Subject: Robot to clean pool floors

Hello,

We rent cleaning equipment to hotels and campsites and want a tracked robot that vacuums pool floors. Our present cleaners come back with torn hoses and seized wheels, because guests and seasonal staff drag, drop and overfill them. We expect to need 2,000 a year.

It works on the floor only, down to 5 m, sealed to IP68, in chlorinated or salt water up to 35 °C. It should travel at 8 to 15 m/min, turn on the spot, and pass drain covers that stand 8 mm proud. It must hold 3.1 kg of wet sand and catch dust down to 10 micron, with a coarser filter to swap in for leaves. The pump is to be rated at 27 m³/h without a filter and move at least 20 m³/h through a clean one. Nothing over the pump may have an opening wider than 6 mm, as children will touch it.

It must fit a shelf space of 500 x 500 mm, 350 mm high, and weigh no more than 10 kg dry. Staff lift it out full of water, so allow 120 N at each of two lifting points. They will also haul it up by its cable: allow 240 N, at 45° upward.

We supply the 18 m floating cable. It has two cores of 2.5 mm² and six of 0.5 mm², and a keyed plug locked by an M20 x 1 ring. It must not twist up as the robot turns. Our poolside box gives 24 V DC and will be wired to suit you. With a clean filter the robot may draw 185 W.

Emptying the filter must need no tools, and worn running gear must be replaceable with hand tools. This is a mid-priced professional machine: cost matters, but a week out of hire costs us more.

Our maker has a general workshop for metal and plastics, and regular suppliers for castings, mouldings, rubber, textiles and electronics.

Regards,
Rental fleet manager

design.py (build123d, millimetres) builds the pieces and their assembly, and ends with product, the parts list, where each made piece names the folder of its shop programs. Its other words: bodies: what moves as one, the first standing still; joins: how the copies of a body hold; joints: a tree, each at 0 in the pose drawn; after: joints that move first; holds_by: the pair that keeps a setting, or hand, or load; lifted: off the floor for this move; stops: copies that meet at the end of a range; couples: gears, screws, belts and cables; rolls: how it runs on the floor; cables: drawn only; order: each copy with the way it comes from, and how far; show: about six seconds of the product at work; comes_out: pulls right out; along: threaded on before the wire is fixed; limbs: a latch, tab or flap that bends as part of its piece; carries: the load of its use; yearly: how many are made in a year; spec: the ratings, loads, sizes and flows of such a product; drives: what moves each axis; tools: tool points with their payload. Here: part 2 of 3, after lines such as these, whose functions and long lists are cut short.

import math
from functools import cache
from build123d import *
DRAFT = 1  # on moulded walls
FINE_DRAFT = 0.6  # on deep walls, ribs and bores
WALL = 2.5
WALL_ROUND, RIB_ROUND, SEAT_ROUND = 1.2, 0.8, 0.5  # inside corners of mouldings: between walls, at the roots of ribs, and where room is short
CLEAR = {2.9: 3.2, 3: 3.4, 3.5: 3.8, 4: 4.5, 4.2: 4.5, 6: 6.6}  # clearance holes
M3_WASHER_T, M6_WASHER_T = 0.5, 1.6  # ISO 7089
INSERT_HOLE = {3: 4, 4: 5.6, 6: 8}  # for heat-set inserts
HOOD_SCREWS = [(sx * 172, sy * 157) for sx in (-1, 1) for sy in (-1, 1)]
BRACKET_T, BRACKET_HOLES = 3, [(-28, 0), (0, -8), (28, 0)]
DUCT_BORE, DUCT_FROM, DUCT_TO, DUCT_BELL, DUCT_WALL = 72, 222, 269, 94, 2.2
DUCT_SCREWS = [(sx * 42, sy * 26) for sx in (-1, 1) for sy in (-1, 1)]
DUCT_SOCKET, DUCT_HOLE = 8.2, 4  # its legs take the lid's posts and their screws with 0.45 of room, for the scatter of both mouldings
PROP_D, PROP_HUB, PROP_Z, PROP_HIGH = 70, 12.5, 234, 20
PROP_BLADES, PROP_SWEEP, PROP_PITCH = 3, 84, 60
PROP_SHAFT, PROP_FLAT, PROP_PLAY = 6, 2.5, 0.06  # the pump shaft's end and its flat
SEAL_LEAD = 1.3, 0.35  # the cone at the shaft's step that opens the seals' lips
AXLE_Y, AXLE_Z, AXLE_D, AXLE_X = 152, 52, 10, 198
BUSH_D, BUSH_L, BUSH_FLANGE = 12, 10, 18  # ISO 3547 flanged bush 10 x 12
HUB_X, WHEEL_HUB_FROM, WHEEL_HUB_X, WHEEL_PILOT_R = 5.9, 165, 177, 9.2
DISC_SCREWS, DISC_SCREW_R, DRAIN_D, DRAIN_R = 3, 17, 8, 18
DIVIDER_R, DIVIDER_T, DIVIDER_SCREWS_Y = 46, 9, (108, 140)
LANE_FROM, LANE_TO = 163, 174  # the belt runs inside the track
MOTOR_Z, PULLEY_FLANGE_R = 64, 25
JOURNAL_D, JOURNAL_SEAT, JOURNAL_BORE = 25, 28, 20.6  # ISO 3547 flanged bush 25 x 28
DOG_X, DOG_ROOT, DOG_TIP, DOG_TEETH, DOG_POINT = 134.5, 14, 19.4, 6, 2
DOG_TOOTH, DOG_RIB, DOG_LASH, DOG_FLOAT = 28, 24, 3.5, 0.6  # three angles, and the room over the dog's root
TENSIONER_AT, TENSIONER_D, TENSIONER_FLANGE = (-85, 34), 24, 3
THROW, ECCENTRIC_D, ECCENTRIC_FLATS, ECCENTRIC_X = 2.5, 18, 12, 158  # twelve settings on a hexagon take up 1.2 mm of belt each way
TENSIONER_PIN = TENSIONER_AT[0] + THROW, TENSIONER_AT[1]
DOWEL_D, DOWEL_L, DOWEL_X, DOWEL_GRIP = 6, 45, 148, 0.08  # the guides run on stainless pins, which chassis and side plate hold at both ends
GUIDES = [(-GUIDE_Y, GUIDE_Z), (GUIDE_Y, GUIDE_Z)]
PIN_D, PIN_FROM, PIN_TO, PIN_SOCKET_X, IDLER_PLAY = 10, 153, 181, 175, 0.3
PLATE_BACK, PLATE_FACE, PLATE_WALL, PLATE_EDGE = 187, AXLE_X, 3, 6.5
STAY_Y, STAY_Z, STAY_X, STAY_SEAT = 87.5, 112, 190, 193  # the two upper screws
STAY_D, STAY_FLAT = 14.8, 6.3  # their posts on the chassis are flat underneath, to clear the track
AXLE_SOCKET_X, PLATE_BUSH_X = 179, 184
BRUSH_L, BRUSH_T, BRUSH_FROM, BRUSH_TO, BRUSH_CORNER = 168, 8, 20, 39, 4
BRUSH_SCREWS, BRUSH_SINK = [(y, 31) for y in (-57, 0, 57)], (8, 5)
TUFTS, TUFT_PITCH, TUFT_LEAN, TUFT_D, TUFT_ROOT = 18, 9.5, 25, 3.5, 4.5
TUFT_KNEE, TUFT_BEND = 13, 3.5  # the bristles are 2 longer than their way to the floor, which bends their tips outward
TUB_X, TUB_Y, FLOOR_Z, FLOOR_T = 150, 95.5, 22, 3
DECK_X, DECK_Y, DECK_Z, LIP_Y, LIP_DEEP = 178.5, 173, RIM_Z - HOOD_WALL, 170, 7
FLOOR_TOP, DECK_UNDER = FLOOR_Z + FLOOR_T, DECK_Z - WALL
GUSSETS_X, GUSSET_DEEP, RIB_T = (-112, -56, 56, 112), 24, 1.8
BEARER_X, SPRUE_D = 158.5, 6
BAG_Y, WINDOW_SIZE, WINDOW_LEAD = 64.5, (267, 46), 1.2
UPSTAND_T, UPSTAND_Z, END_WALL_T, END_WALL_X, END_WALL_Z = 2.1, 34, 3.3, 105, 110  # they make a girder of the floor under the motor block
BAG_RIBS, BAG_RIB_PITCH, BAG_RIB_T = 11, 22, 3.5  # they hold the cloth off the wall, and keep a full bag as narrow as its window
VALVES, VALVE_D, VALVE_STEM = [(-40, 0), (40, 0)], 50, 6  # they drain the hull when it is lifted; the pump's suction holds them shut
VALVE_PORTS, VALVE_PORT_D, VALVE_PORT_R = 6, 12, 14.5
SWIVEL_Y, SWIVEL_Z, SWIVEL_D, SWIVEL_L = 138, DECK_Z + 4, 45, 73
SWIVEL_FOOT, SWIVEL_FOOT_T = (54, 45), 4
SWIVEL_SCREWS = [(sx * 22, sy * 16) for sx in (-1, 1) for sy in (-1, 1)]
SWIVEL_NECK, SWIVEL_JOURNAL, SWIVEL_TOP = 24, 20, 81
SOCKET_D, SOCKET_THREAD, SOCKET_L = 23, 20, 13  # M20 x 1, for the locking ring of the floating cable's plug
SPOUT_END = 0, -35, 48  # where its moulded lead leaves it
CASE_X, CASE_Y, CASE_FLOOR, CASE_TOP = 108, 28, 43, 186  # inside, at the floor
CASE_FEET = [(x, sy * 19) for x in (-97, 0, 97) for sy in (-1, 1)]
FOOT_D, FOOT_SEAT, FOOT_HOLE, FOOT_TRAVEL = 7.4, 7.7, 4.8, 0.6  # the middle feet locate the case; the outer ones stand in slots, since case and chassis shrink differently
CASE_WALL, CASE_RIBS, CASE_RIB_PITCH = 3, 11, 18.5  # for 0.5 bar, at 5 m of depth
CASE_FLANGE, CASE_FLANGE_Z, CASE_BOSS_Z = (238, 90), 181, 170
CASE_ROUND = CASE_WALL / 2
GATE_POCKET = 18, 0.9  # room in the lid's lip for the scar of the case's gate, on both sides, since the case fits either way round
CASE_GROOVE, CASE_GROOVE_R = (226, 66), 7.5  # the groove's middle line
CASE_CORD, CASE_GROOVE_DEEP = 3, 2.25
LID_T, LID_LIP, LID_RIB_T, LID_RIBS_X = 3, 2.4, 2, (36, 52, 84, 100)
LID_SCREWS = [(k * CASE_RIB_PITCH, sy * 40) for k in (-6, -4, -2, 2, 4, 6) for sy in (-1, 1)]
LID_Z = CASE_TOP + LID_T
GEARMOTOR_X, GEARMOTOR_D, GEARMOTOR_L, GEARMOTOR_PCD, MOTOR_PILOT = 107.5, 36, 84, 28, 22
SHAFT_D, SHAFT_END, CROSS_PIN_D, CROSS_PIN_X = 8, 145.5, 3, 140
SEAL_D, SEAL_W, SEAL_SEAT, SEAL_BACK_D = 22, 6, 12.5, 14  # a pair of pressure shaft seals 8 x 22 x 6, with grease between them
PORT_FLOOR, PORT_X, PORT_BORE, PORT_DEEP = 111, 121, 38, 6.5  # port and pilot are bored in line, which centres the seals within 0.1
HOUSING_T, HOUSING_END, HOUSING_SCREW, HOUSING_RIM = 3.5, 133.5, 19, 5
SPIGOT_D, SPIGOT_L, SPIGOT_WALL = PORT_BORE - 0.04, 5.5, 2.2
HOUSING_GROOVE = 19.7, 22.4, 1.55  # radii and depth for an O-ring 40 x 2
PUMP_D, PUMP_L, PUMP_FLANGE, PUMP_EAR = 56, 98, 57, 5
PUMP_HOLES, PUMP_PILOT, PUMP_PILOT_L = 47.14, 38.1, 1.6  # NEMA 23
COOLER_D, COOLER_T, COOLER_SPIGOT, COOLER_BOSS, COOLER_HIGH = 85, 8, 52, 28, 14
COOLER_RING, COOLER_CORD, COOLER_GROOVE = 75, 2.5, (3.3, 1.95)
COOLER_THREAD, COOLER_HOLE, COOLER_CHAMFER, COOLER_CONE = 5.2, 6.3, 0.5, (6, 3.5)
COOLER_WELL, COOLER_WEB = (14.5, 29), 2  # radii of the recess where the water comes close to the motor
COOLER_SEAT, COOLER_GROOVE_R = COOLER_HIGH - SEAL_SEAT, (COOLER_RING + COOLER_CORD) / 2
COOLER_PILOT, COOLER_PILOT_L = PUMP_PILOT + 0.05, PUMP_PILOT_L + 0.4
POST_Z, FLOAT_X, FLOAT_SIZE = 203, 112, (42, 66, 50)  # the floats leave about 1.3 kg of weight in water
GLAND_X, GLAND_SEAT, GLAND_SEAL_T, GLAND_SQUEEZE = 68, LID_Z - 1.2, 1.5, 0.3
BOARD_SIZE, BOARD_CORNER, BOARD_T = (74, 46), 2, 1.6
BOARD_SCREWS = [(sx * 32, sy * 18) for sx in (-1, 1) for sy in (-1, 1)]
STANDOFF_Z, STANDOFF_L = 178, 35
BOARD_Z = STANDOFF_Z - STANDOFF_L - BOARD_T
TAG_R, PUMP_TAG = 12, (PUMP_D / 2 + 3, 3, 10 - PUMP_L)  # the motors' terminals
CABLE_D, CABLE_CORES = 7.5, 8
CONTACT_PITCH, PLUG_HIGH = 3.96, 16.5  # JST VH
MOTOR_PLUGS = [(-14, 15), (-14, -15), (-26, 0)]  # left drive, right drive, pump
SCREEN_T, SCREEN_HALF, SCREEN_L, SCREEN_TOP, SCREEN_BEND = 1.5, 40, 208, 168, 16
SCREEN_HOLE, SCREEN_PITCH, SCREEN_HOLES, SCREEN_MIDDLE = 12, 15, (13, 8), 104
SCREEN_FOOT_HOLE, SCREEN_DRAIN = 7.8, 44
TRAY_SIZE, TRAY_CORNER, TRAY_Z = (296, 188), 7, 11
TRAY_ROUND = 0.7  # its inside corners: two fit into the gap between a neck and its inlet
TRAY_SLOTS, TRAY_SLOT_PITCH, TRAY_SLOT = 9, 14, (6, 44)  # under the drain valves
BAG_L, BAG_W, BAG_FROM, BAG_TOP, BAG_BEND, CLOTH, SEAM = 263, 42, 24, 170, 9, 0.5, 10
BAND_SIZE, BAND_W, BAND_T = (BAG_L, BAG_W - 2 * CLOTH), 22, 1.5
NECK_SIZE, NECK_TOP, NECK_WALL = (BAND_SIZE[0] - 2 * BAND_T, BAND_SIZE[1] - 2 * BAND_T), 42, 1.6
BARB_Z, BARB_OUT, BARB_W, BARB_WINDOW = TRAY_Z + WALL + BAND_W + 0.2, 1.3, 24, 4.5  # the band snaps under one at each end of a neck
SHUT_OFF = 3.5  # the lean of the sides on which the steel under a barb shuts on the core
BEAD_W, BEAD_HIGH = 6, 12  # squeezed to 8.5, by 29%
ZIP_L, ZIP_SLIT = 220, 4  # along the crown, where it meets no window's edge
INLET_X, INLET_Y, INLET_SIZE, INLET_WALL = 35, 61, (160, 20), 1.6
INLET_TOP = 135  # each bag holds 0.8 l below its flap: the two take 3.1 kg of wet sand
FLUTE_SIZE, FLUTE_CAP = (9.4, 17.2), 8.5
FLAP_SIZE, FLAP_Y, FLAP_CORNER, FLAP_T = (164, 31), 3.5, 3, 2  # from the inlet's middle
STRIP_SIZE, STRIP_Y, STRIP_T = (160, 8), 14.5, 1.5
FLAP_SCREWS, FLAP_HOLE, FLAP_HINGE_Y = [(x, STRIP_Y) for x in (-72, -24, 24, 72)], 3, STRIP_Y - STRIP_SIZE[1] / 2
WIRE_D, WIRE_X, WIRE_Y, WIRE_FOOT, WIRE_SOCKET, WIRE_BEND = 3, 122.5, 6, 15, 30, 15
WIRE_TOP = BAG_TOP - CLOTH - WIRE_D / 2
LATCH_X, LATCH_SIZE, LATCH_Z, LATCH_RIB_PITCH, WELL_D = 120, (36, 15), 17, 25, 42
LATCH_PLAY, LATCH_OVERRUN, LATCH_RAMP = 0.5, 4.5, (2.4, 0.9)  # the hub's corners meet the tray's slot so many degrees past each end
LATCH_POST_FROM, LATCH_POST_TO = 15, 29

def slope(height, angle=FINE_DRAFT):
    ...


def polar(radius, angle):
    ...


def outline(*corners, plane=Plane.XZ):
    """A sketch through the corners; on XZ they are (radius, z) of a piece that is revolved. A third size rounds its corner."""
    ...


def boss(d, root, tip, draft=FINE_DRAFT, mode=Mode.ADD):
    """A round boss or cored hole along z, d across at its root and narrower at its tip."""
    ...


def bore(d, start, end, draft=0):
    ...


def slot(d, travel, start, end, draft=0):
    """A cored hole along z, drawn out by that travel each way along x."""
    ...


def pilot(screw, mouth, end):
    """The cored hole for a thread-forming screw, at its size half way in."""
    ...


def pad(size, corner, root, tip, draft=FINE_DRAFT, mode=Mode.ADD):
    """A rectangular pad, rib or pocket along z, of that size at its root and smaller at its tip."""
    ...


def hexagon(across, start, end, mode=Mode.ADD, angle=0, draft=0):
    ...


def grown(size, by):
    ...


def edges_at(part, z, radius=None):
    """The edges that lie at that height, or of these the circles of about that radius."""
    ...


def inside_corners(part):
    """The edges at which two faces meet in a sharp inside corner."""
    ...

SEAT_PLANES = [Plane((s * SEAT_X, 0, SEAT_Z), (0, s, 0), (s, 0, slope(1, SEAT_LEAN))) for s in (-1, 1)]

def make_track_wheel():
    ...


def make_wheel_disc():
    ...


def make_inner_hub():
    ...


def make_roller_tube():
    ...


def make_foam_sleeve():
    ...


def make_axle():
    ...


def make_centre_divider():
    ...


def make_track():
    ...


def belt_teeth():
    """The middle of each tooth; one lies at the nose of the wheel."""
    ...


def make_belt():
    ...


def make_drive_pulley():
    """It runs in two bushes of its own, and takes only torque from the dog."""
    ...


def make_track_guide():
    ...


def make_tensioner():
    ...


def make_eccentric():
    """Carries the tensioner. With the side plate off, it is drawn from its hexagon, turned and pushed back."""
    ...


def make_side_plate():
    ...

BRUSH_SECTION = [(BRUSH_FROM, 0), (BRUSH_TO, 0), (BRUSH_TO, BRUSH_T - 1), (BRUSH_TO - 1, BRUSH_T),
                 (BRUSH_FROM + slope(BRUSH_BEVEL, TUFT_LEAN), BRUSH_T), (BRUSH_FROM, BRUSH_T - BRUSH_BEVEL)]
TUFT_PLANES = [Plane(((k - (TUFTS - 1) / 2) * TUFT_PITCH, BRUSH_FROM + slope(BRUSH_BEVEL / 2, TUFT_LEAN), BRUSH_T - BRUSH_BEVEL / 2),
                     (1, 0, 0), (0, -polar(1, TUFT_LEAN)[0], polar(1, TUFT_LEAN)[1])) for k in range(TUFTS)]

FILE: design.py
def make_brush_bar():
    with BuildPart() as bar:
        extrude(outline(*BRUSH_SECTION, plane=Plane.YZ), BRUSH_L / 2, both=True)
        with BuildSketch() as face:
            with Locations((0, BRUSH_TO)):
                RectangleRounded(BRUSH_L, 2 * BRUSH_TO, BRUSH_CORNER, align=(Align.CENTER, Align.MAX))
        extrude(amount=BRUSH_T, mode=Mode.INTERSECT)
        with Locations(*BRUSH_SCREWS):
            bore(CLEAR[2.9], 0, BRUSH_T)
            bore(BRUSH_SINK[0], BRUSH_T - BRUSH_SINK[1], BRUSH_T)
        with Locations(*TUFT_PLANES):
            bore(TUFT_D, 1, -TUFT_ROOT)
    return bar.part


def make_tuft():
    along, across = polar(1, TUFT_LEAN)
    straight = TUFT_PLANES[0].origin.Y / along
    floor = Plane((0, TUFT_BEND * along, straight + TUFT_BEND * across), (1, 0, 0), (0, -across, along))
    with BuildPart() as tuft:
        boss(TUFT_D + 0.1, -TUFT_ROOT, 0.3, 0)
        for count, root, tip, first in ((10, 1.35, 3.8, 0), (5, 0.6, 1.8, 18)):
            for k in range(count):
                for plane, spread, radius in ((Plane.XY, root, 0.3), (Plane.XY.offset(TUFT_KNEE), (root + tip) / 2, 0.55), (floor, tip, 0.7)):
                    with BuildSketch(plane):
                        with Locations(polar(spread, first + 360 * k / count)):
                            Circle(radius)
                loft(ruled=True)
    return tuft.part


# Chassis

SIDES = [Plane.YZ.location, Rot(0, 0, 180) * Plane.YZ.location]  # right and left: the left side is the right one, turned round


def tub(inset):
    """The tub's outside, or a surface inset from it. Side cores form its flanks, which stand upright."""
    lean, bottom = slope(DECK_Z - FLOOR_Z), FLOOR_Z + FLOOR_T * inset / WALL
    section = lambda low, high, plane: outline((-low, bottom), (low, bottom), (high, DECK_Z), (-high, DECK_Z), plane=plane)
    with BuildPart() as body:
        extrude(section(TUB_Y - inset, TUB_Y - inset + lean, Plane.YZ), DECK_X, both=True)
        extrude(section(TUB_X - inset - (lean if inset else 0), TUB_X - inset, Plane.XZ), DECK_Y, both=True, mode=Mode.INTERSECT)
        chamfer(body.edges().filter_by(Axis.Z, tolerance=2), 5 - 0.6 * inset)
    return body.part


def gusset(root, tip, deep):
    """A rib under the deck, that deep at the tub's wall and shallow at its tip."""
    way = Vector(tip) - Vector(root)
    with BuildPart() as rib:
        with Locations(Plane(Vector(root) + way / 2, x_dir=way)):
            pad((way.length, RIB_T), 0, DECK_UNDER, DECK_UNDER - deep)
        split(bisect_by=Plane((*tip, DECK_UNDER - LIP_DEEP + 1), z_dir=Vector(0, 0, 4) - way.normalized()))
    return rib.part


def tub_ribs():
    """What stands inside the tub: the girder under the motor block, and the ribs round the bags."""
    near, far, end = BAG_Y - WINDOW_SIZE[1] / 2, BAG_Y + WINDOW_SIZE[1] / 2, WINDOW_SIZE[0] / 2
    reach, bearer = 20, 28  # a rib's length before the wall trims it; a cross bearer's, which leaves a way for the water to drain
    with BuildPart() as ribs:
        with GridLocations(0, 2 * near - UPSTAND_T, 1, 2):
            pad((2 * TUB_X, UPSTAND_T), 0, FLOOR_TOP, UPSTAND_Z)
        with GridLocations(END_WALL_X + TUB_X, 2 * near - END_WALL_T, 2, 2):
            pad((TUB_X - END_WALL_X, END_WALL_T), 0, FLOOR_TOP, END_WALL_Z)
        with GridLocations(2 * END_WALL_X + WALL, 2 * (near - 1) - bearer, 2, 2):
            pad((WALL, bearer), 0, FLOOR_TOP, CASE_FLOOR - CASE_WALL - 1)
        with GridLocations(BAG_RIB_PITCH, 2 * far + reach, BAG_RIBS, 2):
            pad((BAG_RIB_T, reach), 0, FLOOR_TOP, DECK_UNDER)
        with GridLocations(2 * end + reach, 2 * BAG_Y, 2, 2):
            pad((reach, BAG_RIB_T), 0, FLOOR_TOP, DECK_UNDER)
        pad((2 * end, 2 * far), 0, END_WALL_Z + 10, DECK_Z, -30, Mode.SUBTRACT)  # slopes their tops
        add(tub(WALL / 2), mode=Mode.INTERSECT)
    return ribs.part


def tub_corners(part):
    """The inside corners in the tub, but for those along which a window is cut."""
    room = tub(WALL / 2)
    at_window = lambda p: abs(p.X) < WINDOW_SIZE[0] / 2 + 0.1 and abs(abs(p.Y) - BAG_Y) < WINDOW_SIZE[1] / 2 + 0.1
    return inside_corners(part).filter_by(lambda e: room.is_inside(e.center()) and not at_window(e.center()))


def make_chassis():
    under, floor, stays = DECK_UNDER, FLOOR_TOP, [(-STAY_Y, STAY_Z), (STAY_Y, STAY_Z)]
    swivel_posts = [(x, SWIVEL_Y + y) for x, y in SWIVEL_SCREWS]
    with BuildPart() as chassis:
        pad((2 * DECK_X, 2 * DECK_Y), 9, under, DECK_Z, 0)
        chamfer(edges_at(chassis, DECK_Z), 1)
        add(tub(0))
        fillet(inside_corners(chassis), WALL_ROUND)
        for s in (-1, 1):
            with Locations((0, s * LIP_Y)):
                pad((2 * DECK_X - 24, RIB_T), 0, under, under - LIP_DEEP)
            for x in (*GUSSETS_X, -DIVIDER_T / 2 - 1, DIVIDER_T / 2 + 1):
                add(gusset((x, s * TUB_Y), (x, s * LIP_Y), GUSSET_DEEP if x in GUSSETS_X else LIP_DEEP))
        for x, y in HOOD_SCREWS:  # the robot is lifted by its hood
            add(gusset((math.copysign(TUB_X - 8, x), math.copysign(TUB_Y, y)), (x, y), GUSSET_DEEP))
        for x, _ in swivel_posts[::2]:  # and hauled by its cable
            add(gusset((x, TUB_Y), (x, LIP_Y), GUSSET_DEEP))
        with Locations(*swivel_posts):
            boss(9, DECK_Z, SWIVEL_Z)
            boss(9, under, SWIVEL_Z - 15)
        with Locations(*SIDES):
            with Locations((0, MOTOR_Z)):
                boss(JOURNAL_SEAT + 6, TUB_X - 1, BEARER_X)
            with Locations(*GUIDES):
                boss(2 * DOWEL_D, TUB_X - 1, PIN_FROM, 0)
            with Locations(TENSIONER_PIN):
                boss(14.4, TUB_X - 1, PIN_FROM, 0)
        fillet(inside_corners(chassis).filter_by(lambda e: e.center().Z > under - 0.01 or abs(e.center().Y) < TUB_Y + 2), RIB_ROUND)  # on the deck and on the tub
        with Locations(*HOOD_SCREWS):
            boss(11.6, under, DECK_Z - 11)
        with Locations(*SIDES):
            with Locations(*stays):
                boss(STAY_D, TUB_X - 4, STAY_X)
                with Locations((0, -STAY_FLAT - 2)):
                    pad((STAY_D, 4), 0, STAY_X, TUB_X, mode=Mode.SUBTRACT)
            with Locations(TENSIONER_PIN):
                boss(PIN_D + 0.1, PIN_FROM, PIN_TO)
                hexagon(ECCENTRIC_FLATS, PIN_FROM, ECCENTRIC_X, draft=DRAFT)
        add(tub(WALL), mode=Mode.SUBTRACT)
        add(tub_ribs())
        fillet(tub_corners(chassis), WALL_ROUND)
        with Locations(*SIDES):
            with Locations(*stays):
                bore(INSERT_HOLE[6], STAY_X, STAY_X - 11)
                bore(INSERT_HOLE[6] - 0.2, STAY_X - 11, TUB_X, FINE_DRAFT)
            with Locations((0, MOTOR_Z)):
                bore(JOURNAL_SEAT, TUB_X - 5, BEARER_X)
            with Locations(*GUIDES):
                bore(DOWEL_D - DOWEL_GRIP, DOWEL_X, PIN_FROM)
            with Locations(TENSIONER_PIN):
                bore(5.4, PIN_TO, TUB_X, FINE_DRAFT)
        circles = lambda x: [e for e in chassis.edges().filter_by(GeomType.CIRCLE) if abs(abs(e.arc_center.X) - x) < 0.01]
        chamfer([e for e in circles(BEARER_X) if e.radius < JOURNAL_SEAT / 2 + 1] + [e for e in circles(PIN_TO) if e.radius > 4], 0.6)
        chamfer([e for e in circles(PIN_FROM) if e.radius < DOWEL_D / 2], 0.3)
        with Locations((0, -BAG_Y), (0, BAG_Y)):
            pad(WINDOW_SIZE, 2, FLOOR_Z, floor, 0, Mode.SUBTRACT)
            pad(grown(WINDOW_SIZE, WINDOW_LEAD), 2 + WINDOW_LEAD, FLOOR_Z, FLOOR_Z + WINDOW_LEAD, 45, Mode.SUBTRACT)
        with Locations(*VALVES):
            bore(VALVE_STEM, FLOOR_Z, floor)
            with PolarLocations(VALVE_PORT_R, VALVE_PORTS):
                bore(VALVE_PORT_D, FLOOR_Z, floor)
        with GridLocations(*grown(TRAY_SIZE, -TRAY_CORNER), 2, 2):  # pegs that centre the tray by its corners
            boss(2 * (TRAY_CORNER - WALL - 0.5), FLOOR_Z, FLOOR_Z - WALL, 15)
        with Locations(*HOOD_SCREWS):
            bore(INSERT_HOLE[4], DECK_Z, DECK_Z - 9)
        with Locations(*swivel_posts):
            pilot(4.2, SWIVEL_Z, SWIVEL_Z - 13)
        with Locations(*[(0, s * y) for s in (-1, 1) for y in DIVIDER_SCREWS_Y]):
            bore(CLEAR[3.5], under, DECK_Z)
        with Locations(*[(x, y) for x, y in CASE_FEET if x == 0]):
            bore(FOOT_SEAT, floor, floor - 1)
            bore(FOOT_HOLE, FLOOR_Z, floor)
        with Locations(*[(x, y) for x, y in CASE_FEET if x != 0]):
            slot(FOOT_SEAT, FOOT_TRAVEL, floor, floor - 1)
            slot(FOOT_HOLE, FOOT_TRAVEL, FLOOR_Z, floor)
        with Locations((-LATCH_X, 0), (LATCH_X, 0)):
            boss(6.3, FLOOR_Z, LATCH_POST_FROM)
            boss(7, floor, LATCH_POST_TO)
            pilot(3.5, LATCH_POST_FROM, LATCH_POST_TO)
        boss(SPRUE_D, FLOOR_Z, LATCH_POST_FROM, 2)
    return chassis.part


# Motor block


def case_room(wall, top=CASE_TOP):
    """The room inside the case, or with a wall round it."""
    with BuildPart() as body:
        pad(grown((2 * CASE_X, 2 * CASE_Y), wall + slope(top - CASE_FLOOR)), 4 + wall, top, CASE_FLOOR - wall)
        if not wall:
            fillet(edges_at(body, CASE_FLOOR), CASE_ROUND)
    return body.part


def gearmotor_seat():
    """Two upright strips behind the screws, without draft, that set a gearmotor square."""
    offset = polar(GEARMOTOR_PCD / 2, 45)[0]
    with BuildPart() as seat:
        with Locations(*[(y, CASE_FLOOR - 1, GEARMOTOR_X) for y in (-offset, offset)]):
            Box(5.5, MOTOR_Z + offset + 4 - CASE_FLOOR, 1.5, align=(Align.CENTER, Align.MIN, Align.MIN))
    return seat.part


def port_well():
    """The room behind a port's bore, for the heads of the gearmotor's screws."""
    with BuildPart() as well:
        boss(PORT_BORE - 0.4, PORT_X - PORT_DEEP, PORT_FLOOR)
        fillet(edges_at(well, PORT_FLOOR), RIB_ROUND)
    return well.part


def make_motor_case():
    floor, under, seat = CASE_FLOOR - CASE_WALL, CASE_FLANGE_Z, FLOOR_TOP
    with BuildPart() as case:
        add(case_room(CASE_WALL))
        pad(CASE_FLANGE, 8, under, under + WALL, 0)
        with GridLocations(CASE_RIB_PITCH, 0, CASE_RIBS, 1):
            pad((4.4, 2 * SCREEN_HALF - 0.6), 0, under, floor)
        with Locations(*CASE_FEET):
            boss(9.4, floor, seat + SCREEN_T)
        fillet(inside_corners(case).filter_by_position(Axis.Z, seat, under + 1), CASE_ROUND)
        with Locations(*LID_SCREWS):
            boss(8.6, under, CASE_BOSS_Z)
        with Locations(*[side * Pos(0, MOTOR_Z) for side in SIDES]):
            boss(PORT_BORE + 8.3, CASE_X + 1, PORT_X)
            with GridLocations(2 * HOUSING_SCREW, 2 * HOUSING_SCREW, 2, 2):
                boss(8.4, CASE_X + 1, PORT_X)
        roots = inside_corners(case)
        fillet(roots.filter_by_position(Axis.Z, seat, CASE_BOSS_Z - 1) + roots.filter_by_position(Axis.Z, CASE_BOSS_Z + 1, under + 1), SEAT_ROUND)
        pad(grown(CASE_GROOVE, 4), CASE_GROOVE_R + 4, under, CASE_TOP, 0)
        with Locations(*LID_SCREWS):
            boss(8.6, under, CASE_TOP, 0)
            pilot(4.2, CASE_TOP, CASE_BOSS_Z + 2)
        with Locations(*CASE_FEET):
            boss(FOOT_D, seat + SCREEN_T, seat - 1, 0)
            pilot(4.2, seat - 1, floor - 0.5)
        add(case_room(0), mode=Mode.SUBTRACT)
        add([side * gearmotor_seat() for side in SIDES])
        with Locations(*[side * Pos(0, MOTOR_Z) for side in SIDES]):
            bore(PORT_BORE + 0.8, PORT_X, PORT_X - 0.4, 45)
            bore(PORT_BORE, PORT_X, PORT_X - PORT_DEEP)
            add(port_well(), mode=Mode.SUBTRACT)
            bore(MOTOR_PILOT, GEARMOTOR_X, PORT_FLOOR)
            with PolarLocations(GEARMOTOR_PCD / 2, 4, 45):
                bore(CLEAR[3], GEARMOTOR_X, PORT_FLOOR)
            with GridLocations(2 * HOUSING_SCREW, 2 * HOUSING_SCREW, 2, 2):
                pilot(3.5, PORT_X, PORT_FLOOR - 0.8)
        with BuildSketch(Plane.XY.offset(CASE_TOP)):
            RectangleRounded(*grown(CASE_GROOVE, 2), CASE_GROOVE_R + 2)
            RectangleRounded(*grown(CASE_GROOVE, -2), CASE_GROOVE_R - 2, mode=Mode.SUBTRACT)
        extrude(amount=-CASE_GROOVE_DEEP, mode=Mode.SUBTRACT)
    return case.part


def make_motor_lid():
    mouth, first, last = CASE_Y + slope(CASE_TOP - CASE_FLOOR) - 0.2, LID_RIBS_X[0], LID_RIBS_X[-1]
    with BuildPart() as lid:
        pad(grown(CASE_FLANGE, LID_LIP), 8 + LID_LIP, CASE_FLANGE_Z, LID_Z)
        pad(grown(CASE_FLANGE, 0.25), 8.25, CASE_FLANGE_Z, CASE_TOP, mode=Mode.SUBTRACT)
        pad((GATE_POCKET[0], CASE_FLANGE[1] + 2 * GATE_POCKET[1]), 1, CASE_FLANGE_Z, CASE_TOP, mode=Mode.SUBTRACT)
        fillet(edges_at(lid, LID_Z), 2)
        with GridLocations(first + last, 0, 2, 1):  # two frames of ribs prop the case's long walls against the water
            pad((last - first + LID_RIB_T, 2 * mouth), 1, CASE_TOP, CASE_FLANGE_Z, DRAFT)
        chamfer([e for e in edges_at(lid, CASE_FLANGE_Z) if abs(e.center().Y) < mouth and abs(e.center().X) < CASE_X], 0.5)
        for a, b in zip(LID_RIBS_X, LID_RIBS_X[1:]):
            with GridLocations(a + b, 0, 2, 1):
                pad((b - a - LID_RIB_T + 0.2, 2 * (mouth - LID_RIB_T)), 1, CASE_FLANGE_Z, CASE_TOP, DRAFT, Mode.SUBTRACT)
        with Locations(*DUCT_SCREWS, (-FLOAT_X, 0), (FLOAT_X, 0)):
            boss(8, LID_Z, POST_Z)
            pilot(3.5, POST_Z, LID_Z)
        with Locations(*[(GLAND_X + x, y) for x, y in BOARD_SCREWS]):
            boss(8, CASE_TOP, STANDOFF_Z)
            bore(INSERT_HOLE[3], STANDOFF_Z, CASE_TOP - 0.5)
        with Locations(*LID_SCREWS):
            bore(CLEAR[4], CASE_TOP, LID_Z)
        with GridLocations(PUMP_HOLES, PUMP_HOLES, 2, 2):
            bore(CLEAR[4], CASE_TOP, LID_Z)
        bore(COOLER_SPIGOT + 0.2, CASE_TOP, LID_Z)
        with Locations((GLAND_X, 0)):
            bore(16.2, CASE_TOP, LID_Z)
            bore(23, GLAND_SEAT, LID_Z)
    return lid.part


def make_seal_housing():
    face, nose, seat = PORT_X + HOUSING_T, PORT_X - 2.5, HOUSING_END - SEAL_SEAT
    spigot, end = SPIGOT_D / 2, PORT_X - SPIGOT_L
    with BuildPart() as housing:
        pad(grown((2 * HOUSING_SCREW,) * 2, HOUSING_RIM), HOUSING_RIM, PORT_X, face, DRAFT)
        revolve(outline((0, nose), (SEAL_D / 2 + 2.5, nose), (SEAL_D / 2 + 2.5, PORT_X), (spigot - SPIGOT_WALL, PORT_X), (spigot - SPIGOT_WALL + 0.1, end), (spigot - 0.5, end),
                        (spigot, end + 0.5), (spigot, face), (SEAL_D / 2 + 3, face), (SEAL_D / 2 + 2.8, HOUSING_END), (0, HOUSING_END)), Axis.Z)
        inner, outer, deep = HOUSING_GROOVE
        revolve(outline((inner, PORT_X), (outer, PORT_X), (outer, PORT_X + deep), (inner, PORT_X + deep)), Axis.Z, mode=Mode.SUBTRACT)
        bore(SEAL_D, seat, HOUSING_END)
        bore(SEAL_BACK_D, nose, seat)
        chamfer(edges_at(housing, HOUSING_END, SEAL_D / 2), 0.5)
        with GridLocations(2 * HOUSING_SCREW, 2 * HOUSING_SCREW, 2, 2):
            bore(CLEAR[3.5], PORT_X, face)
    return housing.part


COOLER_TOP = [
    (COOLER_BOSS / 2 - COOLER_CHAMFER, COOLER_HIGH), (COOLER_BOSS / 2, COOLER_HIGH - COOLER_CHAMFER), (COOLER_BOSS / 2, COOLER_T + COOLER_CHAMFER),
    (COOLER_BOSS / 2 + COOLER_CHAMFER, COOLER_T), (COOLER_D / 2 - COOLER_CONE[0], COOLER_T), (COOLER_D / 2, COOLER_T - COOLER_CONE[1]),
]
COOLER_UNDER = [
    (COOLER_SPIGOT / 2 - COOLER_CHAMFER, -LID_T), (COOLER_SPIGOT / 2, COOLER_CHAMFER - LID_T), (COOLER_SPIGOT / 2, 0),
    (COOLER_D / 2 - COOLER_CHAMFER, 0), (COOLER_D / 2, COOLER_CHAMFER),
]


def make_cooling_plate():
    """The pump motor's cap: it holds the shaft seals, and passes the motor's heat through a film of paste to the pump flow."""
    wide, deep = COOLER_GROOVE
    with BuildPart() as plate:
        revolve(outline((0, -LID_T), *COOLER_UNDER, *COOLER_TOP[::-1], (0, COOLER_HIGH)), Axis.Z)
        bore(SEAL_D, COOLER_SEAT, COOLER_HIGH)
        bore(SEAL_BACK_D, -LID_T, COOLER_HIGH)
        bore(COOLER_PILOT, -LID_T, COOLER_PILOT_L - LID_T)
        chamfer(edges_at(plate, COOLER_HIGH, SEAL_D / 2) + edges_at(plate, -LID_T, COOLER_PILOT / 2), COOLER_CHAMFER)
        with BuildSketch():
            Circle(COOLER_GROOVE_R + wide / 2)
            Circle(COOLER_GROOVE_R - wide / 2, mode=Mode.SUBTRACT)
        extrude(amount=deep, mode=Mode.SUBTRACT)
        with BuildSketch(Plane.XY.offset(COOLER_WEB)):
            Circle(COOLER_WELL[1])
            Circle(COOLER_WELL[0], mode=Mode.SUBTRACT)
        extrude(amount=COOLER_T, mode=Mode.SUBTRACT)
        with GridLocations(PUMP_HOLES, PUMP_HOLES, 2, 2):  # M4
            bore(4, 0, COOLER_THREAD)
            bore(3.3, 0, COOLER_HOLE)
    return plate.part


BLADE_ANGLES = [PROP_SWEEP * k / 8 for k in range(-4, 5)]


def blade_line(angle):
    """The height of a blade's middle surface. The helix is left-handed: turning anticlockwise from above, it lifts the water and tightens its nut."""
    return PROP_HIGH / 2 - PROP_PITCH * angle / 360


def blade_section(radius, thick):
    """Where a blade cuts the cylinder of that radius: a strip along the helix, thinner at its edges."""
    half_thick = lambda angle: 0.5 + (thick / 2 - 0.5) * math.cos(math.pi * angle / PROP_SWEEP)
    return [[Vector(*polar(radius, a), blade_line(a) + side * half_thick(a)) for a in BLADE_ANGLES] for side in (-1, 1)]


def propeller_blade():
    sections = []
    for hub, tip in zip(zip(*blade_section(PROP_HUB / 2 - 1.5, 4.6)), zip(*blade_section(PROP_D / 2, 2))):
        sections.append(Wire.make_polygon([hub[0], tip[0], tip[1], hub[1]]))
    return Solid.make_loft(sections)


def propeller_hub():
    """Drafted both ways from the line that runs down along each blade and back up to the next."""
    half, pitch, rings = PROP_SWEEP / 2, 360 / PROP_BLADES, []
    spans = [span for k in range(PROP_BLADES) for span in ((k * pitch - half, k * pitch + half, 1), (k * pitch + half, (k + 1) * pitch - half, -1))]
    for radius, level in ((PROP_HUB / 2 - 0.25, 0), (PROP_HUB / 2, None), (PROP_HUB / 2 - 0.25, PROP_HIGH)):
        height = lambda t, way: blade_line(way * PROP_SWEEP * (t - 0.5)) if level is None else level
        rings.append(Wire([Edge.make_spline([(*polar(radius, a + (b - a) * k / 8), height(k / 8, way)) for k in range(9)]) for a, b, way in spans]))
    return Solid.make_loft(rings, ruled=True)


def make_propeller():
    with BuildPart() as propeller:
        add(propeller_hub())
        with PolarLocations(0, PROP_BLADES):
            add(propeller_blade())
        for z, more in ((0, slope(PROP_HIGH / 2)), (PROP_HIGH / 2, 0), (PROP_HIGH, slope(PROP_HIGH / 2))):
            with BuildSketch(Plane.XY.offset(z)):
                Circle(PROP_SHAFT / 2 + PROP_PLAY + more)
                with Locations((PROP_FLAT + PROP_PLAY + more, 0)):
                    Rectangle(2, PROP_SHAFT, align=(Align.MIN, Align.CENTER), mode=Mode.SUBTRACT)
        loft(ruled=True, mode=Mode.SUBTRACT)
    return propeller.part

def make_duct():
    r, bell, throat = DUCT_BORE / 2, DUCT_BELL / 2, DUCT_FROM + 10
    with BuildPart() as duct:
        with BuildSketch(Plane.XZ) as section:
            Polygon((bell, DUCT_FROM), (bell, DUCT_FROM + DUCT_WALL), (r + 2.6, DUCT_FROM + DUCT_WALL),
                    (r + 2.1, DUCT_TO - 0.8), (r + 1.5, DUCT_TO), (r - 0.15, DUCT_TO), (r + 0.35, DUCT_FROM), align=None)
            fillet(section.vertices().filter_by_position(Axis.Y, DUCT_FROM, throat).sort_by(Axis.X)[0], 7)
            fillet(section.vertices().sort_by_distance((r + 2.6, DUCT_FROM + DUCT_WALL))[0], 4.8)
        revolve(axis=Axis.Z)
        with Locations(*DUCT_SCREWS):
            boss(13, DUCT_FROM + DUCT_WALL, POST_Z - 2, DRAFT)
            bore(8.8, DUCT_FROM + DUCT_WALL, POST_Z + WALL, DRAFT)
            bore(DUCT_SOCKET, POST_Z - 2, POST_Z)
            bore(DUCT_HOLE, POST_Z, POST_Z + WALL)
    return duct.part


def make_float():
    top = LID_Z + FLOAT_SIZE[2]
    with BuildPart() as block:
        pad(FLOAT_SIZE[:2], 8, LID_Z, top, 2)
        fillet(edges_at(block, top), 6)
        bore(9.5, LID_Z, POST_Z, 2)
        bore(19, top, POST_Z, 2)
    return block.part


def contacts(ways):
    return [((k - (ways - 1) / 2) * CONTACT_PITCH, 0) for k in range(ways)]


def make_sensor_board():
    with BuildPart() as board:
        pad(BOARD_SIZE, BOARD_CORNER, 0, BOARD_T, 0)
        with Locations(*contacts(CABLE_CORES), *[(x + dx, y) for x, y in MOTOR_PLUGS for dx, _ in contacts(2)]):
            bore(1.7, 0, BOARD_T)
        with Locations(*BOARD_SCREWS):
            bore(3.2, 0, BOARD_T)
    return board.part


# Filter


def trough(half, bend, thick, bottom, top):
    """The section of a sheet that is bent to a U, in y and z; half and bend are inside sizes."""
    way = math.copysign(1, top - bottom)
    with BuildSketch(Plane.YZ) as section:
        for more, mode in ((thick, Mode.ADD), (0, Mode.SUBTRACT)):
            with BuildLine():
                floor = bottom + way * (thick - more)
                FilletPolyline((-half - more, top), (-half - more, floor), (half + more, floor), (half + more, top), radius=bend + more)
                Line((half + more, top), (-half - more, top))
            make_face(mode=mode)
    return section.sketch


def make_motor_screen():
    floor = FLOOR_TOP
    with BuildPart() as screen:
        extrude(trough(SCREEN_HALF, SCREEN_BEND, SCREEN_T, floor, SCREEN_TOP), SCREEN_L / 2, both=True)
        with BuildSketch(Plane.XZ.offset(-SCREEN_HALF - 5)):
            with Locations((0, SCREEN_MIDDLE)), GridLocations(SCREEN_PITCH, SCREEN_PITCH, *SCREEN_HOLES):
                Rectangle(SCREEN_HOLE, SCREEN_HOLE)
        extrude(amount=2 * SCREEN_HALF + 10, mode=Mode.SUBTRACT)
        with Locations(*CASE_FEET):
            bore(SCREEN_FOOT_HOLE, floor, floor + SCREEN_T)
        with Locations(*VALVES):
            bore(SCREEN_DRAIN, floor, floor + SCREEN_T)
    return screen.part


HALVES = [Location(), Rot(0, 0, 180)]  # the rear half of the tray, and the front half, which is the same turned round


def chimney(inset):
    """An inlet's outside, or a surface inset from it. Flutes in its wall lead up to the bosses for the flap's screws."""
    with BuildPart() as body:
        pad(grown(INLET_SIZE, INLET_WALL - inset), 5 - inset, TRAY_Z, INLET_TOP)
        with Locations(*[(x, y - 4) for x, y in FLAP_SCREWS]):
            pad(grown(FLUTE_SIZE, -inset), 4 - inset, TRAY_Z, INLET_TOP - FLUTE_CAP if inset else INLET_TOP)
    return body.part


def barb_window():
    """The room under the barb at a neck's end, which is open through the tray's floor. Its three free sides lean."""
    back, lean = NECK_SIZE[0] / 2 - 0.5, slope(BARB_Z - TRAY_Z, SHUT_OFF)
    with BuildPart() as room:
        for z, forward, less in ((TRAY_Z, 0, 0), (BARB_Z, slope(BARB_Z - TRAY_Z), lean)):
            with BuildSketch(Plane.XY.offset(z)):
                with Locations((back + forward, 0)):
                    Rectangle(BARB_WINDOW - forward - less, BARB_W + 0.5 + 2 * (lean - less), align=(Align.MIN, Align.CENTER))
        loft(ruled=True)
    return room.part


def make_filter_tray():
    end, outer, inner, window = NECK_SIZE[0] / 2, chimney(0), chimney(INLET_WALL), barb_window()
    barb = extrude(outline((end - 1, BARB_Z), (end + BARB_OUT, BARB_Z), (end + BARB_OUT, BARB_Z + 1), (end - 0.4, NECK_TOP - 0.5), (end - 1, NECK_TOP - 0.5)), BARB_W / 2, both=True)
    top, ceiling = TRAY_Z + WALL, FLOOR_Z - WALL
    with BuildPart() as tray:
        pad(TRAY_SIZE, TRAY_CORNER, FLOOR_Z, TRAY_Z, 3)
        fillet(edges_at(tray, TRAY_Z), 3.5)
        pad(grown(TRAY_SIZE, -WALL), TRAY_CORNER - WALL, FLOOR_Z, top, 3, Mode.SUBTRACT)
        with Locations(*HALVES):
            with Locations((0, BAG_Y)):
                pad(grown(NECK_SIZE, 0.1), 2.5, top, NECK_TOP)
                pad(grown(NECK_SIZE, -NECK_WALL), 1.3, NECK_TOP, top, mode=Mode.SUBTRACT)
                with Locations((-WIRE_X, WIRE_Y), (WIRE_X, WIRE_Y)):
                    boss(7.5, top, WIRE_SOCKET)
            with Locations((-INLET_X, INLET_Y)):
                add(outer)
            with Locations((LATCH_X, 0)):
                boss(WELL_D + 2 * WALL, top, FLOOR_Z, 3)
                bore(WELL_D, TRAY_Z, ceiling, 3)
        fillet(inside_corners(tray), TRAY_ROUND)
        with GridLocations(TRAY_SLOT_PITCH, 0, TRAY_SLOTS, 1):
            pad(TRAY_SLOT, 2.5, TRAY_Z, top, 0, Mode.SUBTRACT)
        with Locations(*HALVES):
            with Locations((0, BAG_Y)):
                with PolarLocations(0, 2):
                    add(barb)
                    add(window, mode=Mode.SUBTRACT)
                with Locations((-WIRE_X, WIRE_Y), (WIRE_X, WIRE_Y)):
                    bore(WIRE_D + 0.4, WIRE_SOCKET, WIRE_FOOT, FINE_DRAFT)  # with room for epoxy
            with Locations((-INLET_X, INLET_Y)):
                add(inner, mode=Mode.SUBTRACT)
                with Locations(*FLAP_SCREWS):
                    pilot(2.9, INLET_TOP, INLET_TOP - FLUTE_CAP + 1.5)
            with Locations((LATCH_X, 0)):
                pad(grown(LATCH_SIZE[::-1], LATCH_PLAY), 7.9, ceiling, FLOOR_Z, 0, Mode.SUBTRACT)
    return tray.part


def make_latch():
    """A quarter-turn bar with ramps. Its hub has two round corners, and two square ones that stop it in the tray's slot."""
    top, wide, (run, rise) = FLOOR_Z - WALL, LATCH_SIZE[1], LATCH_RAMP
    with BuildPart() as hub:
        with BuildSketch(Plane.XY.offset(top - rise)):
            Rectangle(wide, wide)
        extrude(amount=rise + WALL - LATCH_PLAY)
        for diagonal, radius in ((1, 1), (-1, wide / 2 - 0.1)):
            fillet(hub.edges().filter_by(Axis.Z).filter_by(lambda e: diagonal * e.center().X * e.center().Y > 0), radius)
    with BuildPart() as latch:
        pad(LATCH_SIZE, wide / 2 - 0.1, LATCH_Z, top - rise, 0)
        pad(LATCH_SIZE, wide / 2 - 0.1, top - rise, top, math.degrees(math.atan2(run, rise)))
        add(hub.part)
        bore(11.4, FLOOR_Z, top, DRAFT)
        with GridLocations(LATCH_RIB_PITCH, 0, 2, 1):  # finger ribs
            pad((8, 2.4), 1.1, LATCH_Z, TRAY_Z + 0.5, DRAFT)
        bore(6.6, LATCH_Z, FLOOR_Z)
    return latch.part


def make_inlet_flap():
    with BuildPart() as flap:
        with Locations((0, FLAP_Y)):
            pad(FLAP_SIZE, FLAP_CORNER, 0, FLAP_T, 0)
        with Locations(*FLAP_SCREWS):
            bore(FLAP_HOLE, 0, FLAP_T)
    return flap.part


def make_flap_strip():
    with BuildPart() as strip:
        with Locations((0, STRIP_Y)):
            pad(STRIP_SIZE, 2, 0, STRIP_T, 0)
        with Locations(*FLAP_SCREWS):
            bore(CLEAR[2.9], 0, STRIP_T)
    return strip.part


def make_bag():
    """The body of a bag: one panel, laid over the wire, with a slit for the zip. Its mouth laps over the band."""
    with BuildPart() as bag:
        extrude(trough(BAG_W / 2 - CLOTH, BAG_BEND, CLOTH, BAG_TOP, BAG_FROM), BAG_L / 2, both=True)
        with Locations((0, 0, BAG_TOP)):
            Box(ZIP_L, ZIP_SLIT, 4, mode=Mode.SUBTRACT)
    return bag.part


def bag_section(more, bottom=BAG_FROM):
    """The outside of a bag's body, or a line so far beyond it."""
    with BuildSketch() as section:
        with Locations((0, bottom)):
            Rectangle(BAG_W + 2 * more, BAG_TOP + more - bottom, align=(Align.CENTER, Align.MIN))
        fillet(section.vertices().group_by(Axis.Y)[-1], BAG_BEND + CLOTH + more)
    return section.sketch


def make_bag_end():
    """A cap of the same cloth. Its rim is the seam allowance: it laps over the body and is sewn through."""
    with BuildPart() as end:
        extrude(Pos(0, 0, -SEAM) * bag_section(CLOTH), SEAM + CLOTH)
        fillet([e for e in edges_at(end, CLOTH) if e.center().Y > BAG_FROM + 1], CLOTH - 0.05)
        extrude(bag_section(0), -SEAM, mode=Mode.SUBTRACT)
    return end.part


def make_bag_wire():
    with BuildPart() as wire:
        with BuildLine(Plane.XZ):
            FilletPolyline((-WIRE_X, WIRE_FOOT), (-WIRE_X, WIRE_TOP), (WIRE_X, WIRE_TOP), (WIRE_X, WIRE_FOOT), radius=WIRE_BEND)
        with BuildSketch(Plane((-WIRE_X, 0, WIRE_FOOT))):
            Circle(WIRE_D / 2)
        sweep()
    return wire.part


# Bought units


def make_gearmotor():
    rear, gearbox = GEARMOTOR_X - GEARMOTOR_L, GEARMOTOR_X - 36
    with BuildPart() as motor:
        boss(GEARMOTOR_D, gearbox, GEARMOTOR_X, 0)
        boss(GEARMOTOR_D - 0.4, rear, gearbox, 0)
        chamfer(edges_at(motor, rear) + edges_at(motor, GEARMOTOR_X), 0.8)
        boss(MOTOR_PILOT - 0.03, GEARMOTOR_X, GEARMOTOR_X + 2, 0)
        boss(12, rear - 2.5, rear, 0)
        with GridLocations(2 * TAG_R, 0, 2, 1):
            pad((0.8, 3), 0, rear, rear - 3, 0)
        bore(SHAFT_D + 0.04, GEARMOTOR_X - 14, GEARMOTOR_X + 2)
        with PolarLocations(GEARMOTOR_PCD / 2, 4, 45):
            bore(3, GEARMOTOR_X - 7, GEARMOTOR_X)
    return motor.part


def make_gearmotor_shaft():
    with BuildPart() as shaft:
        boss(SHAFT_D - 0.02, GEARMOTOR_X - 14, SHAFT_END, 0)
        chamfer(edges_at(shaft, SHAFT_END), 0.6)
        with Locations((0, 0, CROSS_PIN_X)):
            Cylinder(CROSS_PIN_D / 2, SHAFT_D + 2, rotation=(0, 90, 0), mode=Mode.SUBTRACT)
    return shaft.part


def make_pump_motor():
    x, y, z = PUMP_TAG
    with BuildPart() as motor:
        boss(PUMP_D, -PUMP_L, 0, 0)
        fillet(edges_at(motor, -PUMP_L), 2)
        pad((PUMP_FLANGE, PUMP_FLANGE), 4, -PUMP_EAR, 0, 0)
        boss(PUMP_PILOT, 0, PUMP_PILOT_L, 0)
        with GridLocations(PUMP_HOLES, PUMP_HOLES, 2, 2):
            bore(CLEAR[4], -PUMP_EAR, 0)
        with Locations((x, -y, z), (x, y, z)):
            Box(4, 0.8, 3, align=(Align.MAX, Align.CENTER, Align.CENTER))
        bore(SHAFT_D + 0.04, 26 - PUMP_L, PUMP_PILOT_L)
    return motor.part


def make_pump_shaft():
    step, thread = PROP_Z - CASE_TOP, PROP_Z + PROP_HIGH - 0.5 - CASE_TOP
    with BuildPart() as shaft:
        long, deep = SEAL_LEAD
        revolve(outline((0, 26 - PUMP_L), (SHAFT_D / 2, 26 - PUMP_L), (SHAFT_D / 2, step - long), (SHAFT_D / 2 - deep, step), (0, step)), Axis.Z)
        boss(PROP_SHAFT, step, thread, 0)
        boss(5, thread, thread + 9.5, 0)
        with Locations((PROP_FLAT + 1, 0)):
            pad((2, PROP_SHAFT), 0, step, thread, 0, Mode.SUBTRACT)
    return shaft.part


def make_lip_seal():
    r, lip = SEAL_D / 2, SHAFT_D / 2
    ribs = [(r + 0.15 * (k % 2), k) for k in range(1, SEAL_W)]
    with BuildPart() as seal:
        revolve(outline((lip, 0), (r - 0.5, 0), *ribs, (r, SEAL_W), (r - 1.8, SEAL_W), (r - 1.8, 1.8),
                        (lip + 2.4, 1.8), (lip + 2.4, 5), (lip + 0.6, 5), (lip - 0.15, 4), (lip + 0.8, 2.2)), Axis.Z)
    return seal.part


def bush(d, seat, length, flange):
    """A flanged plain bush, with its oversize for that seat: the flange stands on z = 0."""
    with BuildPart() as part:
        boss(seat + 0.08, -length, 0, 0)
        chamfer(edges_at(part, -length), 0.4)
        boss(flange, 0, (seat - d) / 2, 0)
        bore(d + 0.12, -length, (seat - d) / 2)
    return part.part


def o_ring(bore_d, cord):
    with BuildPart() as ring:
        Torus((bore_d + cord) / 2, cord / 2)
    return ring.part


def make_case_ring():
    with BuildPart() as ring:
        with BuildSketch(mode=Mode.PRIVATE) as line:
            RectangleRounded(*CASE_GROOVE, CASE_GROOVE_R)
        with BuildSketch(Plane.YZ):
            with Locations((CASE_GROOVE[1] / 2, 0)):
                Circle(CASE_CORD / 2)
        sweep(path=line.sketch.wire())
    return ring.part


def make_bag_band():
    """Sewn inside the bag's mouth, which it gathers. It is drawn as the tray's neck stretches it, by 8%."""
    foot = TRAY_Z + WALL
    with BuildPart() as band:
        pad(BAND_SIZE, 1.5, foot, foot + BAND_W, 0)
        pad(NECK_SIZE, 2.3, foot, foot + BAND_W, 0, Mode.SUBTRACT)
    return band.part


def make_bag_seal():
    """The band's sponge bead. Trapped between tray and floor, it seals the window and keeps the bag from blowing off."""
    foot = (TRAY_Z + WALL + FLOOR_Z - BEAD_HIGH) / 2
    with BuildPart() as bead:
        pad(grown(BAND_SIZE, BEAD_W), 1.5 + BEAD_W, foot, foot + BEAD_HIGH, 0)
        pad(BAND_SIZE, 1.5, foot, foot + BEAD_HIGH, 0, Mode.SUBTRACT)
    return bead.part


def make_drain_valve():
    """An umbrella: its rim presses on the floor's underside, z = 0, and its barbed stem snaps through the floor."""
    r, stem = VALVE_D / 2, VALVE_STEM / 2
    with BuildPart() as valve:
        revolve(outline((0, -3.5), (8, -3.3), (18, -2.2), (r, -0.7), (r, 0.15), (r - 1, 0.15), (17.5, -1.1), (5, -2), (5, 0), (stem, 0),
                        (stem, FLOOR_T), (stem + 0.7, FLOOR_T), (stem + 0.7, FLOOR_T + 0.6), (1.5, FLOOR_T + 3), (0, FLOOR_T + 3)), Axis.Z)
    return valve.part


def make_zip():
    with BuildPart() as zipper:
        pad((ZIP_L + 16, 22), 0, 0, 0.5, 0)
        pad((ZIP_L - 2, 3.6), 0, -0.5, 1.2, 0)
        with Locations((ZIP_L / 2 - 12, 0)):
            pad((14, 8), 2, 0.5, 3.5, 0)
    return zipper.part


def make_swivel():
    _, reach, level = SPOUT_END
    with BuildPart() as body:
        pad(SWIVEL_FOOT, 5, 0, SWIVEL_FOOT_T, 0)
        boss(SWIVEL_D, 0, SWIVEL_L, 0)
        chamfer(edges_at(body, SWIVEL_L), 1.5)
        boss(SWIVEL_NECK, SWIVEL_L, SWIVEL_TOP, 0)
        chamfer(edges_at(body, SWIVEL_TOP), 0.5)
        with Locations(Plane.XZ.location * Pos(0, level)):
            boss(14, 0, -reach, 3)
        with Locations(*SWIVEL_SCREWS):
            bore(CLEAR[4], 0, SWIVEL_FOOT_T)
        bore(SWIVEL_JOURNAL + 0.1, 8, SWIVEL_TOP)
    return body.part


def make_swivel_rotor():
    """The turning half, with the keyed and threaded socket for the floating cable's plug."""
    foot = SWIVEL_TOP + 0.3
    top, floor = foot + SOCKET_L, foot + 2
    with BuildPart() as rotor:
        boss(SWIVEL_JOURNAL, 8, foot, 0)
        boss(SOCKET_D, foot, top, 0)
        chamfer(edges_at(rotor, top), 0.6)
        bore(SOCKET_THREAD, floor, top)
        with PolarLocations(5, CABLE_CORES):
            boss(1.6, floor, floor + 7, 0)
        with Locations((0, 7.5)):  # the key
            pad((2.5, 1.5), 0, floor, floor + 8, 0)
    return rotor.part


def make_gland():
    with BuildPart() as gland:
        revolve(outline((0, -8), (8, -8), (8, 0), (7.6, 0), (7.6, 5.5), (10.6, 5.5), (10.6, 19), (10, 20), (7.6, 25), (0, 25)), Axis.Z)
        hexagon(19, 0, 3.5)
        bore(10.4, -8, 8)
        bore(CABLE_D, 8, 25)  # its insert, closed on the cable
    return gland.part


def header(ways):
    """A JST VH header: base, posts, and the wall that keys and locks its plug."""
    with BuildPart() as part:
        with Locations((0, -0.55)):
            pad((ways * CONTACT_PITCH, 8.5), 0, 0, 3.2, 0)
        with Locations((0, 3.2)):
            pad(((ways - 0.6) * CONTACT_PITCH, 1), 0, 3.2, 9.4, 0)
        with Locations(*contacts(ways)):
            boss(1.2, -3.5, 10.9, 0)
    return part.part


def plug(ways):
    with BuildPart() as part:
        with Locations((0, -1)):
            pad((ways * CONTACT_PITCH, 7.3), 0, 3.2, PLUG_HIGH, 0)
        with Locations(*contacts(ways)):
            bore(1.2, 3.2, 11.5)
    return part.part


# Standard parts, all stainless


def screw(d, length, head, high, drive):
    """drive: "button" and "cap" have a hexagon socket, "pan" and "tapping" a cross."""
    r, tip = d / 2, (0.8 * d, 0.1 * d) if drive == "tapping" else (0.12 * d, 0.38 * d)
    with BuildPart() as part:
        with BuildSketch(Plane.XZ):
            with BuildLine():
                rim, crown = {"button": (0.15, 0.22), "cap": (0.9, 0.45)}.get(drive, (0.45, 0.3))
                Polyline((crown * head, high), (0, high), (0, -length), (tip[1], -length), (r, tip[0] - length), (r, 0), (head / 2, 0), (head / 2, rim * high))
                SagittaArc((crown * head, high), (head / 2, rim * high), 0.1 * (1 - rim) * high)
            make_face()
        revolve(axis=Axis.Z)
        if drive in ("button", "cap"):
            hexagon({"button": 0.64, "cap": 0.8}[drive] * d, 0.4 * high, high, Mode.SUBTRACT)
        else:
            for size in ((0.5 * head, 0.22 * d), (0.22 * d, 0.5 * head)):
                pad(size, 0, 0.4 * high, high, 0, Mode.SUBTRACT)
    return part.part


def tapping(d, length):
    return screw(d, length, 1.9 * d, 0.83 * d, "tapping")


def nut(d, across, high, collar=0):
    with BuildPart() as part:
        hexagon(across, 0, high)
        if collar:
            boss(0.94 * across, high, high + collar, 20)
        bore(d, 0, high + collar)
    return part.part


def washer(hole, d, thick):
    with BuildPart() as part:
        boss(d, 0, thick, 0)
        bore(hole, 0, thick)
    return part.part


def insert(d, length):
    # Drawn at the size of its hole; the knurl, 0.6 to 0.7 larger, is melted into the plastic
    with BuildPart() as part:
        boss(INSERT_HOLE[d], -length, 0, 0)
        bore(d, -length, 0)
    return part.part


def make_dowel():
    with BuildPart() as pin:
        boss(DOWEL_D, 0, DOWEL_L, 0)
        chamfer(pin.edges().filter_by(GeomType.CIRCLE), 0.6)
    return pin.part


def make_standoff():
    with BuildPart() as part:
        hexagon(5.5, -STANDOFF_L, 0)
        boss(3, 0, 5, 0)
        bore(3, -STANDOFF_L, 7 - STANDOFF_L)
    return part.part


def make_cross_pin():
    with BuildPart() as pin:
        boss(CROSS_PIN_D + 0.08, 0, DOG_ROOT, 0)
        chamfer(pin.edges().filter_by(GeomType.CIRCLE), 0.3)
        bore(1.8, 0, DOG_ROOT)
        with Locations((0, 1.5)):
            pad((0.3, 1.6), 0, 0, DOG_ROOT, 0, Mode.SUBTRACT)
    return pin.part


# Places

FLIP = Rot(180, 0, 0)
ROLLERS = [side * Pos(y, AXLE_Z) for side in SIDES for y in (-AXLE_Y, AXLE_Y)]  # right front, right rear, left rear, left front
STAYS = [side * Pos(y, STAY_Z) for side in SIDES for y in (-STAY_Y, STAY_Y)]
MOTORS = [side * Pos(0, MOTOR_Z) for side in SIDES]
MESHING_TOOTH = max(belt_teeth(), key=lambda p: p.X)
DRIVES = [motor * Rot(0, 0, math.degrees(math.atan2(MESHING_TOOTH.Y - MOTOR_Z, MESHING_TOOTH.X))) for motor in MOTORS]
SHAFTS = [drive * Rot(0, 0, DOG_LASH) for drive in DRIVES]
BRACKET_PLACES = [seat.location * Pos(hole) for seat in SEAT_PLANES for hole in BRACKET_HOLES]
GEARMOTOR_PLACES = [motor * Pos(0, 0, PORT_FLOOR) * at for motor in MOTORS for at in PolarLocations(GEARMOTOR_PCD / 2, 4, 45)]
PUMP_PLACES = GridLocations(PUMP_HOLES, PUMP_HOLES, 2, 2).locations
HOUSING_PLACES = GridLocations(2 * HOUSING_SCREW, 2 * HOUSING_SCREW, 2, 2).locations
BOARD_PLACES = [Pos(GLAND_X + x, y) for x, y in BOARD_SCREWS]
MAIN_PLUG = Pos(GLAND_X, 0, BOARD_Z + BOARD_T)
PLUG_PLACES = [Pos(GLAND_X + x, y, BOARD_Z) * FLIP for x, y in MOTOR_PLUGS]
BAGS = [half * Pos(0, BAG_Y) for half in HALVES]
INLETS = [half * Pos(-INLET_X, INLET_Y, INLET_TOP) for half in HALVES]
LATCHES = [half * Pos(LATCH_X, 0) for half in HALVES]
BAG_ENDS = [side * Pos(0, 0, BAG_L / 2) for side in SIDES]
GUIDE_PLACES = [side * Pos(at) for side in SIDES for at in GUIDES]
SWIVEL_PLACE = Pos(0, SWIVEL_Y, SWIVEL_Z)

if __name__ == "__main__":
    m6_screw, m6_washer, wide_washer = screw(6, 16, 10.5, 3.3, "button"), washer(6.4, 12, M6_WASHER_T), washer(4.3, 15, 1)
    small_screw, middle_screw, large_screw = tapping(2.9, 9.5), tapping(3.5, 13), tapping(4.2, 16)
    small_bush, seal = bush(AXLE_D, BUSH_D, BUSH_L, BUSH_FLANGE), make_lip_seal()
    copies = lambda piece, places: [place * piece for place in places]
    assembly = Compound(children=[
        Location() * make_chassis(),  # Chassis-1
        *copies(insert(4, 8), [Pos(x, y, DECK_Z) for x, y in HOOD_SCREWS]),  # Hood insert
        *copies(insert(6, 10), [stay * Pos(0, 0, STAY_X) for stay in STAYS]),  # Stay insert
        *copies(bush(JOURNAL_D, JOURNAL_SEAT, 11.5, 35), [motor * Pos(0, 0, BEARER_X) for motor in MOTORS]),  # Pulley bush
        *copies(make_drain_valve(), [Pos(x, y, FLOOR_Z) for x, y in VALVES]),  # Drain valve
        *copies(make_centre_divider(), [side * Pos(-AXLE_Y, AXLE_Z) for side in SIDES]),  # Centre divider
        *copies(middle_screw, [Pos(0, s * y, DECK_Z) for s in (-1, 1) for y in DIVIDER_SCREWS_Y]),  # Divider screw
        *copies(make_axle(), ROLLERS[:2]),  # Axle
        *copies(make_roller_tube(), ROLLERS),  # Roller tube
        *copies(make_foam_sleeve(), ROLLERS),  # Foam sleeve
        *copies(make_inner_hub(), ROLLERS),  # Inner hub
        *copies(make_track_wheel(), ROLLERS),  # Track wheel
        *copies(make_wheel_disc(), ROLLERS),  # Wheel disc
        *copies(small_bush, [roller * Pos(0, 0, HUB_X) * FLIP for roller in ROLLERS]),  # Hub bush
        *copies(small_bush, [roller * Pos(0, 0, WHEEL_HUB_X) for roller in ROLLERS]),  # Wheel bush
        *copies(middle_screw, [roller * Pos(0, 0, LANE_TO + WALL) * at for roller in ROLLERS for at in PolarLocations(DISC_SCREW_R, DISC_SCREWS)]),  # Disc screw
        *copies(make_track(), [side * Pos(0, AXLE_Z) for side in SIDES]),  # Track
        *copies(make_belt(), SIDES),  # Belt
        *copies(make_drive_pulley(), DRIVES),  # Drive pulley
        *copies(make_eccentric(), [side * Pos(TENSIONER_PIN) for side in SIDES]),  # Eccentric
        *copies(make_tensioner(), [side * Pos(TENSIONER_AT) for side in SIDES]),  # Tensioner
        *copies(make_dowel(), [at * Pos(0, 0, DOWEL_X) for at in GUIDE_PLACES]),  # Guide pin
        *copies(make_track_guide(), GUIDE_PLACES),  # Track guide
        *copies(make_side_plate(), SIDES),  # Side plate
        *copies(small_bush, [motor * Pos(0, 0, PLATE_BUSH_X) * FLIP for motor in MOTORS]),  # Plate bush
        *copies(m6_washer, [roller * Pos(0, 0, PLATE_FACE) for roller in ROLLERS]),  # Axle washer
        *copies(m6_screw, [roller * Pos(0, 0, PLATE_FACE + M6_WASHER_T) for roller in ROLLERS]),  # Axle screw
        *copies(m6_washer, [stay * Pos(0, 0, STAY_SEAT) for stay in STAYS]),  # Stay washer
        *copies(m6_screw, [stay * Pos(0, 0, STAY_SEAT + M6_WASHER_T) for stay in STAYS]),  # Stay screw
        *copies(make_brush_bar(), [side * Pos(0, 0, PLATE_FACE) for side in SIDES]),  # Brush bar
        *copies(make_tuft(), [side * Pos(0, 0, PLATE_FACE) * at.location for side in SIDES for at in TUFT_PLANES]),  # Tuft
        *copies(small_screw, [side * Pos(*at, PLATE_FACE + BRUSH_T - BRUSH_SINK[1]) for side in SIDES for at in BRUSH_SCREWS]),  # Brush screw
        Location() * make_motor_screen(),  # Motor screen-1
        Location() * make_motor_case(),  # Motor case-1
        *copies(large_screw, [Pos(x, y, FLOOR_Z) * FLIP for x, y in CASE_FEET]),  # Foot screw
        *copies(make_gearmotor(), MOTORS),  # Gearmotor
        *copies(make_gearmotor_shaft(), SHAFTS),  # Gearmotor shaft
        *copies(washer(3.2, 7, M3_WASHER_T), GEARMOTOR_PLACES),  # Gearmotor washer
        *copies(screw(3, 8, 5.5, 3, "cap"), [at * Pos(0, 0, M3_WASHER_T) for at in GEARMOTOR_PLACES]),  # Gearmotor screw
        *copies(make_seal_housing(), MOTORS),  # Seal housing
        *copies(o_ring(40, 2), [motor * Pos(0, 0, PORT_X + HOUSING_GROOVE[2] / 2) for motor in MOTORS]),  # Housing ring
        *copies(seal, [motor * Pos(0, 0, HOUSING_END - SEAL_SEAT + k * SEAL_W) for motor in MOTORS for k in (0, 1)]),  # Drive seal
        *copies(middle_screw, [motor * Pos(0, 0, PORT_X + HOUSING_T) * at for motor in MOTORS for at in HOUSING_PLACES]),  # Housing screw
